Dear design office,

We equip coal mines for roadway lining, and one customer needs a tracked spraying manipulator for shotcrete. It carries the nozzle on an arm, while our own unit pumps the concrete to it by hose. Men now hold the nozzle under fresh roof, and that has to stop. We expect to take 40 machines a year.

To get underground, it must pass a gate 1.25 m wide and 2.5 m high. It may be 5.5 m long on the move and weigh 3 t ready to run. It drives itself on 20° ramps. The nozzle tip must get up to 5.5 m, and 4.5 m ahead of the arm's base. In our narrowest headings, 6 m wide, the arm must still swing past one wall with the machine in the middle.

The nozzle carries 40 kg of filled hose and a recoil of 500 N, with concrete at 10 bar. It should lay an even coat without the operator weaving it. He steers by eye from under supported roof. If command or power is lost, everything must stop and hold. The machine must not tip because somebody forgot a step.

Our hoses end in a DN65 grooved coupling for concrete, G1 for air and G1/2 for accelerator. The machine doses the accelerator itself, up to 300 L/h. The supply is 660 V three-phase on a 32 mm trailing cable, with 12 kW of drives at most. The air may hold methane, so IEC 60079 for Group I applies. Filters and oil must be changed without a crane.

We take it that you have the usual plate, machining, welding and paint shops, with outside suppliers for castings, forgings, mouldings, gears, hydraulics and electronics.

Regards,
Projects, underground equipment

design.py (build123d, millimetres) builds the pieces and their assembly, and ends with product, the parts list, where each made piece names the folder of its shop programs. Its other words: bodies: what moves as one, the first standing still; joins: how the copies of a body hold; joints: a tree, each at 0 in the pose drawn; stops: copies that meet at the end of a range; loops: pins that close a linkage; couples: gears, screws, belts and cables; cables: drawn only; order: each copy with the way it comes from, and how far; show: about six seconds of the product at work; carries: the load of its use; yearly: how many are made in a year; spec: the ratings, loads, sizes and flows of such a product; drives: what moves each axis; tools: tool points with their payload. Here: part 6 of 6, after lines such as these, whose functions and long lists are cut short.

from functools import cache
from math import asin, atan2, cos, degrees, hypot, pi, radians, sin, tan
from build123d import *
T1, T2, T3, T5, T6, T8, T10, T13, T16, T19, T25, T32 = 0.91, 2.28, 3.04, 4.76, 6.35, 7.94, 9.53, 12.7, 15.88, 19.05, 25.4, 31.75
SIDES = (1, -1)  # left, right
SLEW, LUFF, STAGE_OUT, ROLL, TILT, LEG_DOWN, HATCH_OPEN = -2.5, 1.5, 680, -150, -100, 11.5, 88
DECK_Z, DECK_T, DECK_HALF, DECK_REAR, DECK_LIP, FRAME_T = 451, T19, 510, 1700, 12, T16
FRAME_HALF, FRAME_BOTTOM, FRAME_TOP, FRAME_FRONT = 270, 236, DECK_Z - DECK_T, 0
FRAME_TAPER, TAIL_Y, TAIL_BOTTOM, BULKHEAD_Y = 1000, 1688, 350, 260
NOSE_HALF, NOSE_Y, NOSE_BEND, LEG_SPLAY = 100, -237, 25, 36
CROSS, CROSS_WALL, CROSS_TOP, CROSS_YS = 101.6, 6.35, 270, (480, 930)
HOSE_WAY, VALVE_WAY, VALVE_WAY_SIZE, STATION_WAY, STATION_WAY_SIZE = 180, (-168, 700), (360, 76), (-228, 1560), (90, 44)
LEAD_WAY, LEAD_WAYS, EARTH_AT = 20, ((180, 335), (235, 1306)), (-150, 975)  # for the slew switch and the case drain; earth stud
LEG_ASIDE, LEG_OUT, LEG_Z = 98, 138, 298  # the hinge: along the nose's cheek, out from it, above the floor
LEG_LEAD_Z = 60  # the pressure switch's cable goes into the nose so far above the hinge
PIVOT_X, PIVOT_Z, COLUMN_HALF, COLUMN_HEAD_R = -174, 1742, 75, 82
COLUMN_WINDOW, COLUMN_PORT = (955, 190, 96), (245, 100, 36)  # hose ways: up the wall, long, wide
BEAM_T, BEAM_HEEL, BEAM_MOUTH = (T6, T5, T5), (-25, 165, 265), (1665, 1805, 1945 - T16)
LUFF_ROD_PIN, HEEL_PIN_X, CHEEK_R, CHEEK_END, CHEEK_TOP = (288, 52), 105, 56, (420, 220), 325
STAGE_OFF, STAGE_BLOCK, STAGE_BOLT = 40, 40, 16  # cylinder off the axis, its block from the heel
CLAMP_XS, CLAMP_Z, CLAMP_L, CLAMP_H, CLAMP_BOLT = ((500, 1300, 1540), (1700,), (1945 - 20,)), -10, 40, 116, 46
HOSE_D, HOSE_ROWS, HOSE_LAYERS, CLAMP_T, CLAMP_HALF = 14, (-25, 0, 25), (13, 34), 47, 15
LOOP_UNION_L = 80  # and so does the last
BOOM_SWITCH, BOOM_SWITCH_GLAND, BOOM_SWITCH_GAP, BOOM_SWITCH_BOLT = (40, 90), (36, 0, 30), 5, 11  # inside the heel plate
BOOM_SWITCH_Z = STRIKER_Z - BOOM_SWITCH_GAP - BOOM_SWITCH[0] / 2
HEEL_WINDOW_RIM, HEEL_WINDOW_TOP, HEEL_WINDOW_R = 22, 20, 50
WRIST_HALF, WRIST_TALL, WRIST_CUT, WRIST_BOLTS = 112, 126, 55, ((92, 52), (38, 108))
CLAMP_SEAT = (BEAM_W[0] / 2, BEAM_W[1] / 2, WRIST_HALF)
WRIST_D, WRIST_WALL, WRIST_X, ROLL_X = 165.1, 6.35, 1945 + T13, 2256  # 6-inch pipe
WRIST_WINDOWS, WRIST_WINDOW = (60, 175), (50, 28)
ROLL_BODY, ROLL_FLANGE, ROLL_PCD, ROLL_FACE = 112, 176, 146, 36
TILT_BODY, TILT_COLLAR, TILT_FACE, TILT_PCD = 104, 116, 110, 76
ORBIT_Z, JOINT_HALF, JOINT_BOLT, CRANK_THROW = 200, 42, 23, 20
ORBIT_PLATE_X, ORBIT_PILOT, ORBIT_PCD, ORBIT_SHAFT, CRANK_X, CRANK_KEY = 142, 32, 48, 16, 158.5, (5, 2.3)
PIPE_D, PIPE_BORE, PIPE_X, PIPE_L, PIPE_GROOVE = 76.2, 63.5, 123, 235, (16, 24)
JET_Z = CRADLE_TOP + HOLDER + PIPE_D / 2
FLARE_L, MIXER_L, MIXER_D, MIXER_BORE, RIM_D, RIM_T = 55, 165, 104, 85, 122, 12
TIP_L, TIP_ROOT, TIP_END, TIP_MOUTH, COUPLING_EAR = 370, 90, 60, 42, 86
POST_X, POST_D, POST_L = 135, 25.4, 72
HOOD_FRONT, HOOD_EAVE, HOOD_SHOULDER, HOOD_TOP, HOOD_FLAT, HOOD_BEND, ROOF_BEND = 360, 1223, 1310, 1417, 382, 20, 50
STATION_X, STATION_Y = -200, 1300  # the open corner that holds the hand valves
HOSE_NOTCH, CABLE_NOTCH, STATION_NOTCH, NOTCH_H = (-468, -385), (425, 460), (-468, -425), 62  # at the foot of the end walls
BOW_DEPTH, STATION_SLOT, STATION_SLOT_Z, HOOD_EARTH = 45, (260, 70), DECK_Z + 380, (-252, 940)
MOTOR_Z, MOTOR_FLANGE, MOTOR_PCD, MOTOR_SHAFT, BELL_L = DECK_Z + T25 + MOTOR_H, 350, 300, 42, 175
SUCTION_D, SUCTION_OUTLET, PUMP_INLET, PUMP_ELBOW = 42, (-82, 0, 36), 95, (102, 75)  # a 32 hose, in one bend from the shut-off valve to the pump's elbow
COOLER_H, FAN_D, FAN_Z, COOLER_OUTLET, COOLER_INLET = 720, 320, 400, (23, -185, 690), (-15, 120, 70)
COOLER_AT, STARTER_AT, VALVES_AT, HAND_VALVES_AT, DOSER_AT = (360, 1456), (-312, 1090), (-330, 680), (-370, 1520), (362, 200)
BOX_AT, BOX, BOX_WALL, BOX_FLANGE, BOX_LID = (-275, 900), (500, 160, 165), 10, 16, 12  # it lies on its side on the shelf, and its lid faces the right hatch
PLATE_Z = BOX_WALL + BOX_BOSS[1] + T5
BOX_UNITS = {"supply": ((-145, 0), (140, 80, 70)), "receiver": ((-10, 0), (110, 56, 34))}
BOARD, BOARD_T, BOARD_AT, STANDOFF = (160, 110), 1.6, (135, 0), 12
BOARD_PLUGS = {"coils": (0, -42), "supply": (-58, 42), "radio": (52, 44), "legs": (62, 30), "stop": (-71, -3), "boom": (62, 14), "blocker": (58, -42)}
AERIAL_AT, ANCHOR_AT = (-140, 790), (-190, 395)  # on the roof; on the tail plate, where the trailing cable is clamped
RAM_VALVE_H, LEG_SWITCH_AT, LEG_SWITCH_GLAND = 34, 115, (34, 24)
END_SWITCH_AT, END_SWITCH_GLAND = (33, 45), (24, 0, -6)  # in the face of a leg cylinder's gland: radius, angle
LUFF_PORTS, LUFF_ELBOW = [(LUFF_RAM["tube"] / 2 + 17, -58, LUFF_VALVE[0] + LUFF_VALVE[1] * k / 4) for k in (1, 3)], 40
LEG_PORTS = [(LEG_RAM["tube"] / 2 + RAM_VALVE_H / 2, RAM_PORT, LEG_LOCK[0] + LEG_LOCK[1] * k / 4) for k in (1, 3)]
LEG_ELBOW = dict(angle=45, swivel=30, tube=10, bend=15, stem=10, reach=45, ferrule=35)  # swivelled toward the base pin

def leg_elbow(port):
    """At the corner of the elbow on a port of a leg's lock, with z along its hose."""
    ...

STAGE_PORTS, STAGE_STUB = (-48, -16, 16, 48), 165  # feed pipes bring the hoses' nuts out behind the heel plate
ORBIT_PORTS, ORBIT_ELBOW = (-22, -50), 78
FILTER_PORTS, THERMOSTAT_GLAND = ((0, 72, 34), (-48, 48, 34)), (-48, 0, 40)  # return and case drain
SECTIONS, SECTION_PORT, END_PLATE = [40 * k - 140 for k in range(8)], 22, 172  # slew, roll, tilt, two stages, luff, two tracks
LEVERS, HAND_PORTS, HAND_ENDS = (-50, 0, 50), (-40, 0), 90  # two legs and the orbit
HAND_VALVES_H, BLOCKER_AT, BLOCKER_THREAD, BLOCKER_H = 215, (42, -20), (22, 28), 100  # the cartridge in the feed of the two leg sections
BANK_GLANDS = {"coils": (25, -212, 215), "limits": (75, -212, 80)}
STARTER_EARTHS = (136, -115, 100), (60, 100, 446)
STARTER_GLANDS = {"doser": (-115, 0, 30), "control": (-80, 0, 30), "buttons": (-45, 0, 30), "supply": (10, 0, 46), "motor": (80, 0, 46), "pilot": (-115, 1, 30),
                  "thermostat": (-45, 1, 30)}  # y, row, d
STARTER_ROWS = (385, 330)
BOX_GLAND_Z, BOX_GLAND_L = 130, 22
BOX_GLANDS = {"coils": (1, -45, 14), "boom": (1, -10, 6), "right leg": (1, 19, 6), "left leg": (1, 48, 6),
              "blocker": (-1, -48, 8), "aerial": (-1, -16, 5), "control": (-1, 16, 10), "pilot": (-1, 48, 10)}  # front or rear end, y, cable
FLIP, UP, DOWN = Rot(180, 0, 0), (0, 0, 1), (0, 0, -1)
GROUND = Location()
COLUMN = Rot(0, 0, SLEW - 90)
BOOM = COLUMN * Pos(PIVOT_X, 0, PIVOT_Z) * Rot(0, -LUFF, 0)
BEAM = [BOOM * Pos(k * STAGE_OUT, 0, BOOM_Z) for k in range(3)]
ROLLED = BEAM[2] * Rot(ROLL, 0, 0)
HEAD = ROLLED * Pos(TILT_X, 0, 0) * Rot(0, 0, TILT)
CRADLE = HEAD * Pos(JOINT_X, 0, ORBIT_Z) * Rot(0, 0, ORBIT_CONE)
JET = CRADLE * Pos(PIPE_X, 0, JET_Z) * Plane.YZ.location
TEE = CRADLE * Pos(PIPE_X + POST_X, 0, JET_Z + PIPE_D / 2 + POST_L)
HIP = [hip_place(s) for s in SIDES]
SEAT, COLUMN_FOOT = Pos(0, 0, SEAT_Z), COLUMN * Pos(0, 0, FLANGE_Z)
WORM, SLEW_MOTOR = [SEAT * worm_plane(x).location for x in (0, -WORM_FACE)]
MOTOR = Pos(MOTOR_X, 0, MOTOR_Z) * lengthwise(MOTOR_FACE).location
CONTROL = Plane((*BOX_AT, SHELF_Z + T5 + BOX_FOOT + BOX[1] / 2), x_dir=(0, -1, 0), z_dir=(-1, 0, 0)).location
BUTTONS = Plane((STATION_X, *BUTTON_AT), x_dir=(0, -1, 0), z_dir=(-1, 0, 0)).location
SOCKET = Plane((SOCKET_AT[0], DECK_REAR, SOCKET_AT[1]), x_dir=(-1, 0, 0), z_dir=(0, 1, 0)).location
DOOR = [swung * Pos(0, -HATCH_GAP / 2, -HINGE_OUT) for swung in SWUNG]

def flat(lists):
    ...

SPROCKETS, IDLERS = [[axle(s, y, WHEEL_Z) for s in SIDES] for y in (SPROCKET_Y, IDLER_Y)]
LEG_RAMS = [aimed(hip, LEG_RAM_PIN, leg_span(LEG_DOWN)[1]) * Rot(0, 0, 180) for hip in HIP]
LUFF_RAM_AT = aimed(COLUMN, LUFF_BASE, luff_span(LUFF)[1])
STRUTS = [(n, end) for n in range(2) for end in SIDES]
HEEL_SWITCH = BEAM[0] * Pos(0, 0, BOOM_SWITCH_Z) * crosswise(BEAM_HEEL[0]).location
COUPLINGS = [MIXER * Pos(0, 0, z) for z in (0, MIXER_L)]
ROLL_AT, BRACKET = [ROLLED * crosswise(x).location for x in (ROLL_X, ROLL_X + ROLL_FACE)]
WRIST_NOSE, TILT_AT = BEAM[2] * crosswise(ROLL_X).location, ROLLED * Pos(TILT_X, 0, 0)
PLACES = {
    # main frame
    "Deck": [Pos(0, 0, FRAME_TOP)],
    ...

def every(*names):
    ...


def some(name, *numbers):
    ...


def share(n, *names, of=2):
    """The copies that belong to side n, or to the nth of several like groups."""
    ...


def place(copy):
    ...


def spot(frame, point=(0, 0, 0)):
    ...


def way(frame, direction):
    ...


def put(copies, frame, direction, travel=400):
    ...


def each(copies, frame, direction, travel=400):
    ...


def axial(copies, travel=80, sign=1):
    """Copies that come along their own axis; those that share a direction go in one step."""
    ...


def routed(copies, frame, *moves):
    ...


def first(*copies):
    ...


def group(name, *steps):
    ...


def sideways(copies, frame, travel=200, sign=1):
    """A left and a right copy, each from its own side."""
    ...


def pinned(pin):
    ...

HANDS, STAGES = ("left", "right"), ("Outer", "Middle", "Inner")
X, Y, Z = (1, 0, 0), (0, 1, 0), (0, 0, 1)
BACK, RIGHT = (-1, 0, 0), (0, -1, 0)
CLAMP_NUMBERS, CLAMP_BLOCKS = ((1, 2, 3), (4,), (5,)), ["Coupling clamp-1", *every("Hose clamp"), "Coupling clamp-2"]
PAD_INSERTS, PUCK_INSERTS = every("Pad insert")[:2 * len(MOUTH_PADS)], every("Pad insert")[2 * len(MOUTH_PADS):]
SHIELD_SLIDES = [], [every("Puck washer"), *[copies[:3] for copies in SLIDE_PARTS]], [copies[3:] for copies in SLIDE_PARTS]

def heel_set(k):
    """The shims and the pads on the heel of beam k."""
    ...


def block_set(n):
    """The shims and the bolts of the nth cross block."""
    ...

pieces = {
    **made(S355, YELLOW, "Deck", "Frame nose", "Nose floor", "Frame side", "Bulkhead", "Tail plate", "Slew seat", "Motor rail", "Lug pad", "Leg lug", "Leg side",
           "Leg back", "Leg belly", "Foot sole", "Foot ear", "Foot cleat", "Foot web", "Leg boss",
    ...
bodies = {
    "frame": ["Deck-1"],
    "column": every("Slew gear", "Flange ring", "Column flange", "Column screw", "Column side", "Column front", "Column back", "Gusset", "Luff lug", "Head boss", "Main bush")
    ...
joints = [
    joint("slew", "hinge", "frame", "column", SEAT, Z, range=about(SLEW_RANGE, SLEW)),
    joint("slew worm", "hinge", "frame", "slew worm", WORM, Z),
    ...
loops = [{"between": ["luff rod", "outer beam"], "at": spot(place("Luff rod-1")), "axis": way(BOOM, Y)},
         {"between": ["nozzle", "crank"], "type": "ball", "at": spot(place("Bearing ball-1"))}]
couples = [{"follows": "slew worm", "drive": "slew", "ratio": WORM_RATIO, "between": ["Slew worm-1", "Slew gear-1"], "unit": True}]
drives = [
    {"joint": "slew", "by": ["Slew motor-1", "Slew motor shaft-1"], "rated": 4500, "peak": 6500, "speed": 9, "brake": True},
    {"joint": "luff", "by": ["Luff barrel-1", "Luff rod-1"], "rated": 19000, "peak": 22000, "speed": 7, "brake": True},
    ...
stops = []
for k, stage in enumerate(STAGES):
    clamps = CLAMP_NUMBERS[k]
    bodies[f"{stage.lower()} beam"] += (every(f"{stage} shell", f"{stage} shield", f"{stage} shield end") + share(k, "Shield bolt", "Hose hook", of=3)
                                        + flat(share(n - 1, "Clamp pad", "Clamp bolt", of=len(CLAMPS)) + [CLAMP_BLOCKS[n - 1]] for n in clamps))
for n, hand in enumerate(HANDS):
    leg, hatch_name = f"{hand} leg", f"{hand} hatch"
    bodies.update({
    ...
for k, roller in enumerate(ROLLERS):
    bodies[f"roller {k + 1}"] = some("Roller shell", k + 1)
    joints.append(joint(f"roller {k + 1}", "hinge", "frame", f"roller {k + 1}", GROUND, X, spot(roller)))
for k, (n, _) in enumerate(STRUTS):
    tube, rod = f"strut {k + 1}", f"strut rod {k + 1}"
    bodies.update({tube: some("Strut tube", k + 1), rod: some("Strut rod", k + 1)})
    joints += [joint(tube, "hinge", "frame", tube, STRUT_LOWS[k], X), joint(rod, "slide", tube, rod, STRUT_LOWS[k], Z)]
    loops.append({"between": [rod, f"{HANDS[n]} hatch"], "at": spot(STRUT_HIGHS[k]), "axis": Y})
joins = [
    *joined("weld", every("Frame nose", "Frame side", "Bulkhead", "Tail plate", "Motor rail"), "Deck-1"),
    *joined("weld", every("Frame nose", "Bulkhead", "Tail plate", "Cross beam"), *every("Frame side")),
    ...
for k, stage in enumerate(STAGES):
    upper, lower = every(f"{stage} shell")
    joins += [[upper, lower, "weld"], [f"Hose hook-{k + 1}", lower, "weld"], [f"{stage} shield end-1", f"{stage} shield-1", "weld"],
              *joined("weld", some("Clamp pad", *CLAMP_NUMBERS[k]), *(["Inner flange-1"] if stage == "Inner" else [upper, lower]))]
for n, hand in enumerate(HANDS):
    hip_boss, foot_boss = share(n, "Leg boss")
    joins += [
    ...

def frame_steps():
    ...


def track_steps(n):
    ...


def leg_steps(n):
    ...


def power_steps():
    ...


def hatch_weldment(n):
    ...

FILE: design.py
def hatch_fittings(n):
    steps = routed(share(n, "Latch pan", "Latch handle"), DOOR[n], (0, 0, 17.5), (-28, 0, 0), (0, 0, 100)) + axial(share(n, "Latch screw"), 200)
    steps += routed(share(n, "Latch nut"), DOOR[n], (0, 0, -70), (0, -400, 0))
    for k in (2 * n, 2 * n + 1):
        way_out = (0, -40 * STRUTS[k][1], 0), (-100, 0, 0), (0, 0, -900)
        steps += routed(share(k, "Strut tube", "Strut rod", of=4), GROUND, *way_out) + routed(some("Strut screw", k + 1, k + 5), GROUND, *way_out)
    return steps


def hood_steps():
    """The control box stays open until the hood is on. Its cables go through their glands bare; their contacts are then crimped on and clicked into the plugs."""
    return (group("control box", first("Control box-1"), axial(every("Mounting plate"), 200), axial(every("Plate screw", "Board standoff"), 200),
                  axial(every("Valve board", "Power supply", "Radio receiver"), 200), axial(every("Board screw", "Unit screw"), 200))
            + group("hood", first("Hood roof-1"), put("Roof bow-1", GROUND, DOWN), put(["Left rail-1", "Right rail-1"], GROUND, DOWN), put(every("Hood post"), GROUND, DOWN, 900),
                    axial(every("Strut boss")), put(every("Left sill", "Right sill"), GROUND, DOWN), axial(every("Sill nut")), put("Hood front-1", GROUND, (0, -1, 0)),
                    put("Right rail-2", GROUND, Y, 1400), put("Shelf-1", GROUND, Y, 1400), put("Cooler baffle-1", GROUND, BACK, 100), put("Hood back-1", GROUND, Y, 600),
                    routed(some("Earth stud", 2), GROUND, (0, -30, 0), (0, 0, -900)), hatch_weldment(0), hatch_weldment(1),
                    axial(every("Aerial")), axial(every("Aerial nut"), 1000),
                    axial(every("Roof eye", "Grommet", "Supply socket", "Hose notch trim", "Cable notch trim", "Station notch trim", "Station slot trim")),
                    put(every("Button box", "Stop button"), BUTTONS, Z), axial(every("Wall screw")), routed(share(0, "Wall nut"), GROUND, (60, 0, 0), (0, 0, -900)),
                    routed(share(1, "Wall nut"), GROUND, (0, -40, 0), (0, 0, -900)),
                    put("@control box", GROUND, BACK, 500), routed(every("Box bolt"), GROUND, (0, 0, 40), (-500, 0, 0)), axial(every("Box nut"), 600),
                    hatch_fittings(0), hatch_fittings(1))
            + put("@hood", GROUND, UP, 1200) + flat(routed(share(n, "Sill bolt"), GROUND, (0, 0, -40), (300 * side, 0, 0)) for n, side in enumerate(SIDES))
            + axial(every("Control lid"), 500) + axial(every("Lid screw"), 500))

def column_steps():
    screws = every("Column screw")
    return (put("Slew seat-1", GROUND, UP) + axial(every("Seat screw"))
            + put(every("Slew housing", "Slew gear", "Slew balls", "Slew seal", "Slew worm", "Worm bearing", "Slew switch"), GROUND, UP) + axial(every("Slew base screw"), 140)
            + axial(every("Switch screw")) + axial(every("Slew motor", "Slew valve", "Slew motor shaft"), 150) + axial(every("Slew motor screw"), 250)
            + group("column", first("Column flange-1"), each(every("Column back", "Column front"), COLUMN, UP), sideways(every("Column side"), COLUMN),
                    each(every("Gusset"), COLUMN, UP, 200), put(every("Luff lug"), COLUMN, X), put("Head boss-1", COLUMN, Y), axial(every("Main bush")),
                    axial(some("Grease nipple", 5), 200), axial(every("Window trim"), 200), axial(every("Port trim"), 200),
                    axial(every("Flange plug"), 200))
            + put("Flange ring-1", GROUND, UP) + put("@column", GROUND, UP)
            + routed(screws[:4] + screws[12:], COLUMN, (0, 0, 70), (500, 0, 0)) + routed(screws[4:12], COLUMN, (0, 0, 70), (-500, 0, 0))
            + put(every("Luff barrel", "Luff valve", "Luff rod"), COLUMN, X) + pinned("Luff base pin-1"))


def beam_weldment(k, *more):
    stage = STAGES[k]
    return (first(f"{stage} shell-2") + put(f"{stage} shell-1", BEAM[k], UP) + put(("Outer collar-1", "Middle collar-1", "Inner flange-1")[k], BEAM[k], X)
            + put(some("Clamp pad", *CLAMP_NUMBERS[k]), BEAM[k], RIGHT) + put(f"Hose hook-{k + 1}", BEAM[k], DOWN) + flat(more))


def shield_steps(k):
    stage = STAGES[k]
    pucks = flat(axial(copies, 30) for copies in SHIELD_SLIDES[k])
    return (group(f"{stage.lower()} shield", first(f"{stage} shield-1"), put(f"{stage} shield end-1", BEAM[k], X), pucks)
            + put(f"@{stage.lower()} shield", BEAM[k], UP) + axial(share(k, "Shield bolt", of=3), 30) + ([] if k else axial(every("Shield washer")) + axial(every("Shield screw"))))


def pad_steps(k):
    return flat(group(f"pad {n + 1}", first(pad), axial(PAD_INSERTS[2 * n:2 * n + 2], 30), axial(some("Pad shim", n + 1), 30, -1))
                + routed([f"@pad {n + 1}"], place(pad), (120, 0, 0), (0, 0, -300)) for n, pad in enumerate(share(k, "Mouth pad"), 8 * k))


def heel_steps(k):
    return axial(every(f"{STAGES[k]} doubler")) + flat(axial(copies) for copies in heel_set(k))


def block_steps(n):
    shims, bolts = block_set(n)
    return put(shims, BOOM, BACK, 100) + axial(bolts)


def boom_steps():
    return (group("inner beam", beam_weldment(2, put("Striker-1", BOOM, BACK)), heel_steps(2),
                  put(every("Second stage barrel", "Second stage rod"), BOOM, BACK, 1300), block_steps(2))
            + group("middle beam", beam_weldment(1), heel_steps(1), put("@inner beam", BOOM, X, 1800), block_steps(1), pad_steps(1), axial(every("Middle pad bolt")),
                    put(every("First stage barrel", "First stage rod"), BOOM, BACK, 1300), block_steps(0), axial(every("Link pipe")), axial(every("Banjo bolt")))
            + group("boom", beam_weldment(0, sideways(every("Boom cheek"), BOOM), put(every("Cheek boss", "Mouth rib"), BOOM, DOWN), put("Heel plate-1", BOOM, BACK),
                                          axial(every("Shield stud", "Cheek plug"))),
                    routed(every("Boom switch"), BOOM, (0, 0, -HEEL_WINDOW_R - BOOM_SWITCH_Z), (-200, 0, 0)), axial(every("Boom switch screw")),
                    put("@middle beam", BOOM, X, 1800), pinned("Boom pin-1"), pad_steps(0), axial(every("Outer pad bolt")),
                    *[shield_steps(k) for k in range(3)], axial(CLAMP_BLOCKS), put(every("Hose coupling"), BOOM, X, 60),
                    put(every("Loop coupling"), BOOM, BACK, 60), axial(every("Clamp bolt")))
            + put("@boom", GROUND, UP, 600) + pinned("Main pin-1") + pinned("Main pin-2"))


def head_steps():
    return (group("wrist tube", first("Wrist flange-1"), each(every("Wrist tube", "Wrist ring"), BEAM[2], X)) + put("@wrist tube", BEAM[2], X) + axial(every("Wrist screw"))
            + put(every("Roll housing", "Roll shaft"), BEAM[2], X) + axial(every("Roll screw"))
            + group("tilt bracket", first("Bracket flange-1"), put(every("Bracket web"), ROLLED, X), put("Bracket plate-1", ROLLED, X))
            + put("@tilt bracket", ROLLED, X) + flat(routed(share(n, "Bracket screw"), BRACKET, (0, 0, 30), (200 * side, 0, 0)) for n, side in enumerate(SIDES))
            + put(every("Tilt housing", "Tilt valve", "Tilt shaft"), ROLLED, X) + axial(every("Tilt screw"))
            + group("head base", first("Head base-1"), sideways(every("Head cheek"), HEAD), put("Orbit plate-1", HEAD, UP))
            + put("@head base", HEAD, UP) + axial(every("Head screw"))
            + routed(every("Orbit motor", "Orbit shaft"), HEAD, (-75, 0, 0), (0, 0, 200)) + axial(every("Orbit screw"))
            + axial(every("Crank")) + axial(every("Crank set screw"))
            + group("inlet", first("Inlet pipe-1"), axial(every("Inlet flare")), put("Nozzle holder-1", CRADLE, DOWN), put("Nut bar-1", CRADLE, BACK),
                    put("Tee post-1", CRADLE, UP))
            + group("cradle", first("Cradle-1"), put("@inlet", CRADLE, UP), axial(every("Holder bolt")), put(every("Joint yoke", "Joint cross"), CRADLE, BACK),
                    axial(share(1, "Joint bolt")), routed(every("Bearing housing", "Bearing ball"), CRADLE, (-30, 0, 0), (0, 0, -200)), axial(every("Bearing screw")))
            + put("@cradle", HEAD, UP) + axial(share(0, "Joint bolt")) + axial(every("Crank pin"))
            + group("air ring", first("Air ring-1"), axial(some("Air ring seal", 1), 60, -1), axial(some("Air ring seal", 2), 60))
            + group("mixer", first("Mixing body-1"), axial(every("Air fitting")), put("@air ring", JET, Z), axial(some("Face seal", 1), 30, -1), axial(some("Face seal", 2), 30))
            + put("@mixer", JET, Z) + axial(every("Nozzle tip")) + flat(put(half, place(half), X, 150) for half in every("Coupling half"))
            + axial(every("Coupling bolt")) + axial(every("Injector tee")))


order = (frame_steps() + track_steps(0) + track_steps(1) + leg_steps(0) + leg_steps(1) + column_steps() + power_steps() + hood_steps() + boom_steps() + head_steps())


# ---- Hoses and cables ----
def via(body, frame, point, direction):
    return [[body, spot(frame, point), way(frame, Vector(direction).normalized())]]


def bent(body, frame, d, *corners):
    """Straight runs from corner to corner, with bends of a little over three diameters."""
    points = [Vector(corner) for corner in corners]
    marks = [(points[0], points[1] - points[0])]
    for before, corner, after in zip(points, points[1:], points[2:]):
        into, onward = (corner - before).normalized(), (after - corner).normalized()
        back = 3.3 * d * tan(radians(into.get_angle(onward) / 2))
        marks += [(corner - into * back, into), (corner + onward * back, onward)]
    marks.append((points[-1], points[-1] - points[-2]))
    return flat(via(body, frame, point, direction) for point, direction in marks)


def hose(d, *runs, finish="black rubber"):
    return {"d": d, "finish": finish, "through": flat(runs)}


def fixed(d, *corners, finish="black rubber"):
    return hose(d, bent("frame", GROUND, d, *corners), finish=finish)


BANK, STATION, STARTER = Pos(*VALVES_AT, DECK_Z), Pos(*HAND_VALVES_AT, DECK_Z), Pos(*STARTER_AT, DECK_Z)
THIN, THICK, PAIR, ROW, LINES = 12, 16, 9, 17, (0, 1)  # hose sizes; half a pair's spacing; from pair to pair; lines A and B
EARTH, RISER_Y, BOX_REAR_Y = "#7fb52a rubber", 600, 1210  # where cables turn to the control box, before and behind it
ORBIT_ROW, ROLL_ROW, TILT_ROW, LUFF_ROW, BOOM_LOOP = 0, 1, 2, 5, 260
WRIST_CREST, TILT_LOOP, ORBIT_LOOP = (2260, -60, 250), 165, (-130, 70, -50)  # slack for the whole of roll and tilt together


def from_section(k, line, x, z):
    """Corners from a port of the valve bank over its side and down to z."""
    port = spot(BANK, (SIDES[line] * SECTION_PORT, SECTIONS[k], 210))
    crest = port[2] + 58 + 22 * line
    return port, (*port[:2], crest), (x, port[1], crest), (x, port[1], z)


def from_lever(k, line, x, y, z, rise=0):
    port = spot(STATION, (HAND_PORTS[1 - line], LEVERS[k], 235))
    crest = port[2] + 52 + 20 * line + rise
    return port, (*port[:2], crest), (x, y, crest), (x, y, z)


def through_slew(row, line, d):
    """From a valve, under the deck and up through the middle of the slew ring, where the hoses hang free to twist."""
    z, aside, ahead = FRAME_TOP - 52 - ROW * row, -SIDES[line] * PAIR, (row - 2.5) * ROW
    x = (VALVE_WAY[0] if row else STATION_WAY[0]) - SIDES[line] * (18 if row else 8)
    start = from_section(row, line, x, z) if row else from_lever(2, line, x, HAND_VALVES_AT[1] + LEVERS[2], z)
    return (bent("frame", GROUND, d, *start, (x, CROSS_YS[0] + (0 if row else 12 * line), z), (aside, BULKHEAD_Y + 40, z), (aside, -ahead, z), (aside, -ahead, DECK_Z))
            + via("column", COLUMN_FOOT, (ahead, aside, 0), UP))


def out_of_column(row, line, d):
    aside, x, z = -SIDES[line] * PAIR, -160 + ROW * row, COLUMN_WINDOW[0] - 58 + 22 * row
    return through_slew(row, line, d) + bent("column", COLUMN_FOOT, d, (x + 85, aside, 250), (x, aside, z), (-245, aside, z))


def along_boom(row, line):
    """Round the pivot in a loop, through the clamps, and in a loop from each beam to the next that lasts the whole stroke."""
    z, layer, out = CLAMP_Z + HOSE_ROWS[row], T10 + HOSE_LAYERS[line], 21 * line
    y, tails = [-seat - layer for seat in CLAMP_SEAT], (0, 0, LOOP_UNION_L - 2 * CLAMP_HALF)
    run = (out_of_column(row, line, HOSE_D) + via("column", COLUMN, (-340 - out, -130, 1620 + 26 * row), (0, -1, 0.8))
           + via("outer beam", BOOM, (-30, -315 - out, -30 + 22 * row), (1, -0.1, 0.2))
           + via("outer beam", BOOM, (290, -165 - out, 110 + 24 * row), (1, 0.45, 0.7)))
    for k, stage in enumerate(STAGES):
        body = f"{stage.lower()} beam"
        for x in CLAMP_XS[k]:
            run += via(body, BEAM[k], (x - 22 - tails[k], y[k], z), X) + via(body, BEAM[k], (x + 16, y[k], z), X)
        if k < 2:
            last, onward, end = CLAMP_XS[k][-1], f"{STAGES[k + 1].lower()} beam", CLAMP_XS[k + 1][0] - tails[k + 1]
            run += (via(body, BEAM[k], (last + 76 + 19 * row, y[k] - 14, z - 62 - 6 * row), (0, -0.1, -1))
                    + via(body, BEAM[k], (last + 170, y[k] - 50, z - BOOM_LOOP), (1, 0, -0.6))
                    + via(onward, BEAM[k + 1], (end - 175, y[k] - 50, z - BOOM_LOOP), (1, 0, 0.6))
                    + via(onward, BEAM[k + 1], (end - 82 - 19 * row, y[k + 1] - 8, z - 62 - 6 * row), (0, 0.15, 1)))
    return run


def roll_hose(line):
    x, y = WRIST_X + WRIST_WINDOWS[line], -WRIST_HALF - T10 - HOSE_LAYERS[line]
    return hose(HOSE_D, along_boom(ROLL_ROW, line), bent("inner beam", BEAM[2], HOSE_D, (x - 55, y, CLAMP_Z), (x, y, 0), (x, -ROLL_BODY / 2, 0)))


def wrist_arch(row, line):
    step, (x, y, z) = 19 * line, WRIST_CREST
    return (along_boom(row, line) + via("inner beam", BEAM[2], (2050 - 12 * row, -180 + 10 * row - step, -5 + 40 * row), (1, -0.3, 1))
            + via("wrist", BEAM[2], (x - 10 * row, y - step + 14 * row, z - 10 * row + step / 2), (1, 0.4, -0.1)))


def tilt_hose(line):
    port = (TILT_BODY / 2 + 16, -SIDES[line] * 14)
    return hose(HOSE_D, wrist_arch(TILT_ROW, line), via("wrist", TILT_AT, (port[0] - 32, port[1], -TILT_LOOP), (1, 0, 0.7)), via("wrist", TILT_AT, (*port, -48), UP))


def orbit_hose(line):
    x = ORBIT_PLATE_X + ORBIT_PORTS[line]
    return hose(HOSE_D, wrist_arch(ORBIT_ROW, line), via("head", HEAD * Pos(x, ORBIT_ELBOW), ORBIT_LOOP, (0.4, 0.1, 1)),
                via("head", HEAD, (x, ORBIT_ELBOW, ORBIT_Z - 24), UP))


def stage_hose(row, line):
    y = STAGE_PORTS[2 * line + (4 - row if line else row - 3)]
    return hose(THIN, out_of_column(row, line, THIN), via("column", COLUMN, (-400 + 16 * (row - 3), y, PIVOT_Z + 20), UP),
                via("outer beam", BEAM[0], (HEEL_PIN_X - STAGE_STUB, y, -STAGE_OFF), X))


def luff_hose(line):
    (x, y, z), aside, high = LUFF_PORTS[line], 20 * line, COLUMN_PORT[0]
    return hose(THIN, through_slew(LUFF_ROW, line, THIN), bent("column", COLUMN_FOOT, THIN, (40, -SIDES[line] * 14, 120), (35, aside - 24, high - 2), (108, aside - 32, high)),
                via("luff barrel", LUFF_RAM_AT, (-10, y, z - 6), (1, -0.05, 0.25)), via("luff barrel", LUFF_RAM_AT, (x - LUFF_ELBOW, y, z), X))


def slew_hose(line):
    x, port = HOSE_NOTCH[1] - 14 - 16 * line, spot(SLEW_MOTOR, (70, SIDES[line] * 18, 152))
    start, crest = from_section(0, line, x, 0)[:2]
    return fixed(THIN, start, crest, (x, 430, crest[2]), (x, 430, DECK_Z + 35), (x, port[1], DECK_Z + 35), (x, *port[1:]), port)


def track_hose(n, line):
    x, z = VALVE_WAY[0] - SIDES[line] * 18, CROSS_TOP + 50 + 30 * n
    inner = line if n else 1 - line
    port = spot(SPROCKETS[n], ((2 * inner - 1) * 22, 0, -172))
    lane = SIDES[n] * (186 - 36 * inner)
    across = [] if n else [(x, 960 - 15 * line, z)]
    return fixed(THICK, *from_section(6 + n, line, x, z), *across, (lane, 1130 - 15 * line * (1 - n), z), (lane, *port[1:]), port)


def leg_hose(n, line):
    """Along the right sill and out under the hood; the left leg's pair hangs across the nose."""
    x, z = STATION_NOTCH[0] + 28 - 16 * line, DECK_Z + 43 - 16 * n
    run = bent("frame", GROUND, THIN, *from_lever(1 - n, line, x, STATION_Y + 44 + 16 * n, z, 50 * (1 - n)), (x, 190 - 7 * line, z), (x + 95, 30 - 7 * line, z + 8))
    if not n:
        run += (via("frame", HIP[1], (-122 + 15 * line, 0, 178 + 8 * line), Y) + via("frame", GROUND, (-90, NOSE_Y - 28 - 15 * line, 455), (1, -0.2, -0.7))
                + via("frame", GROUND, (20, NOSE_Y - 32 - 12 * line, 410 - 35 * line), X)
                + via("left leg barrel", HIP[0], (10 + 34 * line, -115 - 12 * line, 235 - 22 * line), (1, 0, 0.1)))
    return hose(THIN, run, via(f"{HANDS[n]} leg barrel", LEG_RAMS[n] * leg_elbow(LEG_PORTS[line]).location, (0, 0, LEG_ELBOW["reach"]), DOWN))


def air_hose(side):
    x = PIPE_X + PIPE_L + FLARE_L + MIXER_L / 2
    return hose(26, via("nozzle", TEE, (0, side * 58, 26), (0, side, 0)), via("nozzle", CRADLE, ((PIPE_X + POST_X + x) / 2, side * 185, JET_Z + 68), (1, 0, -0.6)),
                via("nozzle", CRADLE, (x, side * (MIXER_D / 2 + 32), JET_Z), (0, -side, 0)))


def gland(name, *beyond):
    """A gland of the starter, and a corner so far in front of it."""
    y, row, _ = STARTER_GLANDS[name]
    return [spot(STARTER, (150 + reach, y, STARTER_ROWS[row])) for reach in (0, *beyond)]


def plug(name, x=0):
    """On the valve board, in the control box's frame."""
    return BOARD_AT[0] + BOARD_PLUGS[name][0] + x, BOARD_AT[1] + BOARD_PLUGS[name][1], PLATE_Z + STANDOFF + BOARD_T


def unit_top(name, x, y):
    at, size = BOX_UNITS[name]
    return at[0] + x, at[1] + y, PLATE_Z + size[2]


def into_box(name, x, y, end, *inside):
    """Corners from behind the shelf at (x, y), round the end of the control box, through a gland and down onto a terminal."""
    side, lane, _ = BOX_GLANDS[name]
    inside = inside or [(*end[:2], BOX_GLAND_Z)]
    mouth = spot(CONTROL, (side * (BOX[0] / 2 - 25), lane, BOX_GLAND_Z))
    return [(x, y, mouth[2]), (mouth[0], y, mouth[2]), mouth, *[spot(CONTROL, corner) for corner in (*inside, end)]]


def switch_lead(name, lane, y, end):
    """Corners from the bulkhead under the deck, and up through the valve bank's hose way to a plug on the board."""
    z, over = FRAME_TOP - 34, [(end[0], BOX_GLANDS[name][1], BOX_GLAND_Z), (*end[:2], end[2] + 30)]
    return [(lane, BULKHEAD_Y + 15, LEG_Z + LEG_LEAD_Z), (lane, BULKHEAD_Y + 55, z), (lane, y, z), (VALVE_WAY[0], y, z), *into_box(name, VALVE_WAY[0], y, end, *over)]


def leg_lead(n):
    """From a leg's pressure switch in a loop over the cylinder's eye, through the nose, and under the deck to the board."""
    side, name, (reach, high) = SIDES[n], f"{HANDS[n]} leg", LEG_SWITCH_GLAND
    nose = [spot(HIP[n], corner) for corner in ((-92, 0, 150), (-92, 0, LEG_LEAD_Z), (-200, 0, LEG_LEAD_Z))]
    return hose(6, via(f"{name} barrel", PLACES["Leg switch"][n], (reach, 0, high), X),
                bent("frame", GROUND, 6, *nose, (side * 80, 0, LEG_Z + LEG_LEAD_Z), *switch_lead(name, side * 80, RISER_Y + side * 7, plug("legs", side * 3.5))))


def end_lead(n):
    """From a leg's end switch along the barrel to its pressure switch."""
    reach, high = LEG_SWITCH_GLAND
    start, end = [[spot(PLACES[name][n], corner) for corner in run] for name, run in (
        ("Leg end switch", (END_SWITCH_GLAND, (END_SWITCH_GLAND[0], 0, -150))), ("Leg switch", ((-reach - 35, 0, high), (-reach, 0, high))))]
    return hose(6, bent(f"{HANDS[n]} leg barrel", GROUND, 6, *start, *end))


def boom_lead():
    """From the boom switch through the heel plate's window, and beside the stage hoses down the column and through the slew ring."""
    (x, y, z), aside, high = spot(BEAM[0].inverse() * HEEL_SWITCH, BOOM_SWITCH_GLAND), 26, COLUMN_WINDOW[0] + 32
    return hose(6, bent("outer beam", BEAM[0], 6, (x, y, z), (x, y + 21, z), (x, y + 21, -15), (BEAM_HEEL[0] - 35, y + 21, -15)),
                via("column", COLUMN, (-410, y + 28, PIVOT_Z + 30), DOWN), bent("column", COLUMN_FOOT, 6, (-245, aside, high), (-95, aside, high), (0, aside, 250), (0, aside, 0)),
                bent("frame", GROUND, 6, (aside, 0, DECK_Z), (aside, 0, LEG_Z + LEG_LEAD_Z), *switch_lead("boom", aside, RISER_Y, plug("boom"))))


def box_lead(d, name, end, finish):
    crest = end[2] + 4 * d + 2
    return hose(d, bent("frame", CONTROL, d, plug(name), (*plug(name)[:2], crest), (*end[:2], crest), end), finish=finish)


def oil_lines():
    main, second = [spot(MOTOR, (-35, 60, BELL_L + z)) for z in (PUMP_INLET, 185)]
    pressure, back = [spot(BANK, (s * 38, END_PLATE, 210)) for s in SIDES]
    spent, feed = [spot(STATION, (40, s * HAND_ENDS, 235)) for s in SIDES]
    shut_off, elbow = spot(place("Suction valve-1"), SUCTION_OUTLET), spot(place("Gear pump-1"), (PUMP_ELBOW[0], 0, PUMP_INLET + PUMP_ELBOW[1]))
    fan, inlet, cooled = [spot(place("Oil cooler-1"), at) for at in ((-120, 0, FAN_Z), COOLER_INLET, COOLER_OUTLET)]
    filtered, z = spot(place("Return filter-1"), FILTER_PORTS[0]), STATION_SLOT_Z
    return [fixed(SUCTION_D, shut_off, (elbow[0], *shut_off[1:]), elbow),
            fixed(22, main, (*main[:2], 880), (*pressure[:2], 880), pressure),
            fixed(22, back, (*back[:2], 930), (150, back[1], 930), (150, *fan[1:]), fan),
            fixed(18, second, (*second[:2], 1000), (-100, feed[1], 1000), (-100, feed[1], z), (*feed[:2], z), feed),
            fixed(18, spent, (*spent[:2], z), (240, spent[1], z), (240, *inlet[1:]), inlet),
            fixed(26, cooled, (cooled[0], cooled[1] - 40, cooled[2]), (filtered[0], filtered[1] + 40, filtered[2]), filtered)]


def case_drains():
    """Leak oil runs from the right travel motor through the left one to the filter's head."""
    (left_low, left_high), (_, right_high) = [sorted((spot(at, (0, s * 25, -172)) for s in SIDES), key=lambda port: port[2]) for at in SPROCKETS]
    (x, y), end = LEAD_WAYS[1], spot(place("Return filter-1"), FILTER_PORTS[1])
    return [fixed(8, right_high, (-x, *right_high[1:]), (-x, y + 80, right_high[2]), (x, y + 80, left_low[2]), (x, *left_low[1:]), left_low),
            fixed(8, left_high, (x, *left_high[1:]), (x, y, end[2]), (x, end[1] + end[0] - x, end[2]), end)]


def tool_hoses():
    """The two plugged tails of the hand tool take-off."""
    upper, lower = [spot(STATION, (-105, 85, z)) for z in (190, 140)]
    return [hose(30, via("frame", GROUND, upper, BACK), via("frame", GROUND, (-660, 1660, 690), (-1, 0.5, 0.1)), via("frame", GROUND, (-825, 1750, 690), (-1, 0.5, -0.05))),
            hose(30, via("frame", GROUND, lower, BACK), via("frame", GROUND, (-650, 1590, 440), (-0.4, 0, -1)), via("frame", GROUND, (-750, 1540, 160), (0, 0.3, -1)),
                 via("frame", GROUND, (-690, 1640, 45), (0.6, 1, 0)), via("frame", GROUND, (-590, 1720, 170), (0.2, 0, 1)), via("frame", GROUND, (-560, 1690, 400), (0.1, -0.2, 1)))]


def wiring():
    socket, buttons = spot(SOCKET, (0, 0, -18)), spot(BUTTONS, (0, 0, -14))
    supply, control, stop, doser, pilot = gland("supply", 75), gland("control", 42), gland("buttons", 37), gland("doser", 72), gland("pilot", 36)
    trip, thermostat, blocker = gland("thermostat", 62), spot(place("Oil thermostat-1"), THERMOSTAT_GLAND), spot(place("Blocking valve-1"), (0, 0, BLOCKER_H))
    control_in = into_box("control", control[1][0], BOX_REAR_Y, unit_top("supply", -30, BOX_GLANDS["control"][1]))
    pilot_in = into_box("pilot", pilot[1][0], BOX_REAR_Y, unit_top("receiver", -35, 15))
    coax_in = into_box("aerial", AERIAL_AT[0], BOX_REAR_Y, unit_top("receiver", -35, BOX_GLANDS["aerial"][1]))
    blocker_in = into_box("blocker", STATION_X + 50, BOX_REAR_Y, plug("blocker"), (-60, -57, 105), (150, -57, 80), (*plug("blocker")[:2], 80))
    coils_in = into_box("coils", -135, RISER_Y - 45, plug("coils"))
    coils, limits = [spot(BANK, at) for at in BANK_GLANDS.values()]
    aerial = spot(place("Aerial-1"), (0, 0, -18))
    terminal, lane, floor = spot(place("Doser motor-1"), (150, -165, 118)), sum(CABLE_NOTCH) / 2, DECK_Z + 30
    (deck_earth, hood_earth), (deck_stud, hood_stud) = [spot(STARTER, at) for at in STARTER_EARTHS], [spot(at, (0, 0, 22)) for at in PLACES["Earth stud"]]
    switch = spot(place("Slew switch-1"), (0, -52, 30))
    return [fixed(22, socket, (*supply[1][:2], socket[2]), *supply[::-1]),
            fixed(22, *gland("motor"), spot(MOTOR, (-125, 200, -170))),
            fixed(14, *doser, (doser[1][0], 860, doser[1][2]), (doser[1][0], 860, floor), (doser[1][0], 560, floor), (200, 470, floor), (lane, 450, floor), (lane, HOOD_FRONT - 15, floor),
                  (lane, HOOD_FRONT - 15, 760), (DECK_HALF + 12, 120, terminal[2]), (DECK_HALF + 12, *terminal[1:]), terminal),
            fixed(10, *control, (*control[1][:2], control_in[0][2]), *control_in),
            fixed(10, *pilot, (pilot[1][0], 900, pilot[1][2]), (pilot[1][0], 900, pilot_in[0][2]), *pilot_in),
            fixed(5, aerial, (*AERIAL_AT, coax_in[0][2]), *coax_in),
            fixed(8, blocker, (*blocker[:2], STATION_SLOT_Z), *[(blocker_in[0][0], blocker[1], z) for z in (STATION_SLOT_Z, blocker_in[0][2])], *blocker_in),
            fixed(8, *trip, (*trip[1][:2], thermostat[2]), (thermostat[0] - 60, *thermostat[1:]), thermostat),
            fixed(10, *stop, (*stop[1][:2], buttons[2]), (stop[1][0], *buttons[1:]), buttons),
            fixed(14, coils, (*coils[:2], 860), (*coils_in[0][:2], 860), *coils_in),
            fixed(6, switch, (*LEAD_WAYS[0], switch[2]), (*LEAD_WAYS[0], FRAME_TOP - 24), (60, 555, FRAME_TOP - 24), (VALVE_WAY[0], 555, FRAME_TOP - 24),
                  (VALVE_WAY[0], 555, limits[2]), (limits[0] + 35, *limits[1:]), limits),
            fixed(6, deck_earth, (deck_stud[0], *deck_earth[1:]), deck_stud, finish=EARTH), fixed(6, hood_earth, (*hood_earth[:2], hood_stud[2]), hood_stud, finish=EARTH),
            box_lead(6, "supply", unit_top("supply", 45, 25), "red rubber"), box_lead(4, "radio", unit_top("receiver", 40, 18), "grey rubber"),
            box_lead(6, "stop", unit_top("receiver", 20, -3), "red rubber"), leg_lead(0), leg_lead(1), end_lead(0), end_lead(1), boom_lead()]


# Rails: 660/1140 V three-phase with earth, 15 A, from the socket to the starter (4 x 6 mm2); 127 V, 2 A, from the starter's control winding to the
# power supply (3 x 1.5); 24 V, 10 A, from the power supply to the valve board (2 x 1.5); 5 V, 50 mA, from the board's regulator to its controller.
# Main motor, 12.5 A: the starter's first outlet (4 x 6). Doser motor, 1.2 A: its second outlet (4 x 1.5), which has a contactor of its own.
# Start, emergency stop and doser selector: in the starter's 36 V circuits (7 x 1). A stop drops both outlets, the oil stops, and the brakes and holding valves shut.
# Oil thermostat (2 x 1): in the hold circuit too; it stops the machine at 75 C.
# Pilot cable (4 x 1.5): one channel of the receiver's stop relay lies in the hold circuit, and its auxiliary relay works the doser's contactor.
# The stop relay's other channel feeds the coils' common plus (2 x 1.5). Both open on the transmitter's stop button or on loss of signal, whatever the controller does.
# Sixteen valve coils, 0.8 A, eight at a time: one transistor each on the valve board (21 x 0.75, with two cores for the slew switch). Radio receiver: the board's serial input and 24 V (4 x 0.25).
# Aerial: 50 ohm coaxial cable, intrinsically safe. Every other circuit runs from gland to gland of flameproof housings.
# Oil at 16 MPa: 27 L/min to the valve bank (slew, roll, tilt, stages, luff, tracks), whose inlet lets the surplus go at the highest load pressure, and
# 9 L/min to the hand valves (legs, orbit). Both return through the cooler, the bank's by way of its fan motor. Its air leaves by the left hatch's rear slots.
# The axes have no encoders: the operator steers by eye. The slew switch has four contacts on a common plus (5 x 0.5). Two are limits, in series with the slew's
# two coils in the bank's terminal box. Two go on to inputs of the board: "ahead" is closed up to 60 degrees to each side, "back" within 10 degrees of straight back.
# Legs: on each, pressure switch and end switch in series on an input of the board (2 x 0.5). A foot bears when its cylinder holds 2 MPa short of the stroke's end.
# Boom switch: a fifth input (2 x 0.5), closed while both stages are in. Blocking valve, 0.8 A: the board's seventeenth transistor (2 x 0.75).
# The transmitter selects "move" or "spray". "Move" counts only while the boom switch and the "back" contact are closed: the blocking valve opens, the tracks work,
# the stages stay in, and the slew is locked.
# In "spray", and without current, legs and tracks are dead. Stages and slew are freed once both feet bear, and stay free until the next "move", even through a power cut,
# so that a foot which goes light in a side sweep does not stop them. The stages always run in, but run out only while the "ahead" contact is closed.
# While it is open, the slew turns further to the right only with the boom switch closed.
# Earth: a core in every power cable, and a lead each (6 mm2) from the starter to the studs on deck and hood.
# The mine's trailing cable is clamped on the tail plate, and goes on slack to the socket.
# The machine leaves the works with the doser's flanges and the tee's ports bare. On site, the concrete and air hoses of the spraying unit and the accelerator hose,
# from the doser's upper flange to the tee, are strapped together and hung from the hooks; the lower flange draws from the accelerator's drum.
cables = [*[make(line) for make in (orbit_hose, roll_hose, tilt_hose, luff_hose, slew_hose) for line in LINES],
          *[stage_hose(row, line) for row in (3, 4) for line in LINES], *[make(n, line) for make in (track_hose, leg_hose) for n in range(2) for line in LINES],
          *[air_hose(side) for side in SIDES], *oil_lines(), *case_drains(), *tool_hoses(), *wiring()]
product = {
    "name": "Tracked mining shotcrete spraying manipulator",
    "yearly": 40,
    "pieces": pieces, "bodies": bodies, "joins": joins, "joints": joints, "stops": stops, "loops": loops, "couples": couples, "drives": drives,
    "tools": [{"on": "Nozzle tip-1", "at": spot(COUPLINGS[1], (0, 0, TIP_L)), "payload_kg": 40}],  # the filled concrete hose, which hangs at the inlet
    "carries": [{"on": ["Inlet pipe-1"], "newtons": 400}],
    "cables": cables,
    "order": order,
    "show": [
        {"move": {"slew": 30, "luff": 12, "first stage": 250, "second stage": 250, "tilt": 35, "orbit": 360}, "seconds": 1.1},
        {"move": {"slew": 0, "luff": 40, "roll": 60, "tilt": 55, "orbit": 720}, "seconds": 1.2},
        {"move": {"slew": -35, "luff": 12, "roll": 125, "tilt": 35, "orbit": 1080}, "seconds": 1.2},
        {"move": {"slew": 0, "luff": 0, "first stage": -STAGE_OUT, "second stage": -STAGE_OUT, "roll": 0, "tilt": 0, "orbit": 1440}, "seconds": 1.4},
        {"move": {"first stage": 0, "second stage": 0, "orbit": 1800}, "seconds": 0.9},
    ],
    "spec": {"grams": 2450000, "volts": 660, "watts": 12000,  # the mass excludes oil and hoses
             "loads": [{"on": "Nozzle tip-1", "newtons": 500, "way": way(JET, DOWN)}],  # the jet's recoil
             "flows": [{"of": "wet concrete", "bar": 10, "in": spot(JET, (0, 0, 5)), "out": spot(COUPLINGS[1], (0, 0, TIP_L - 5)), "bore": 40}]},
}
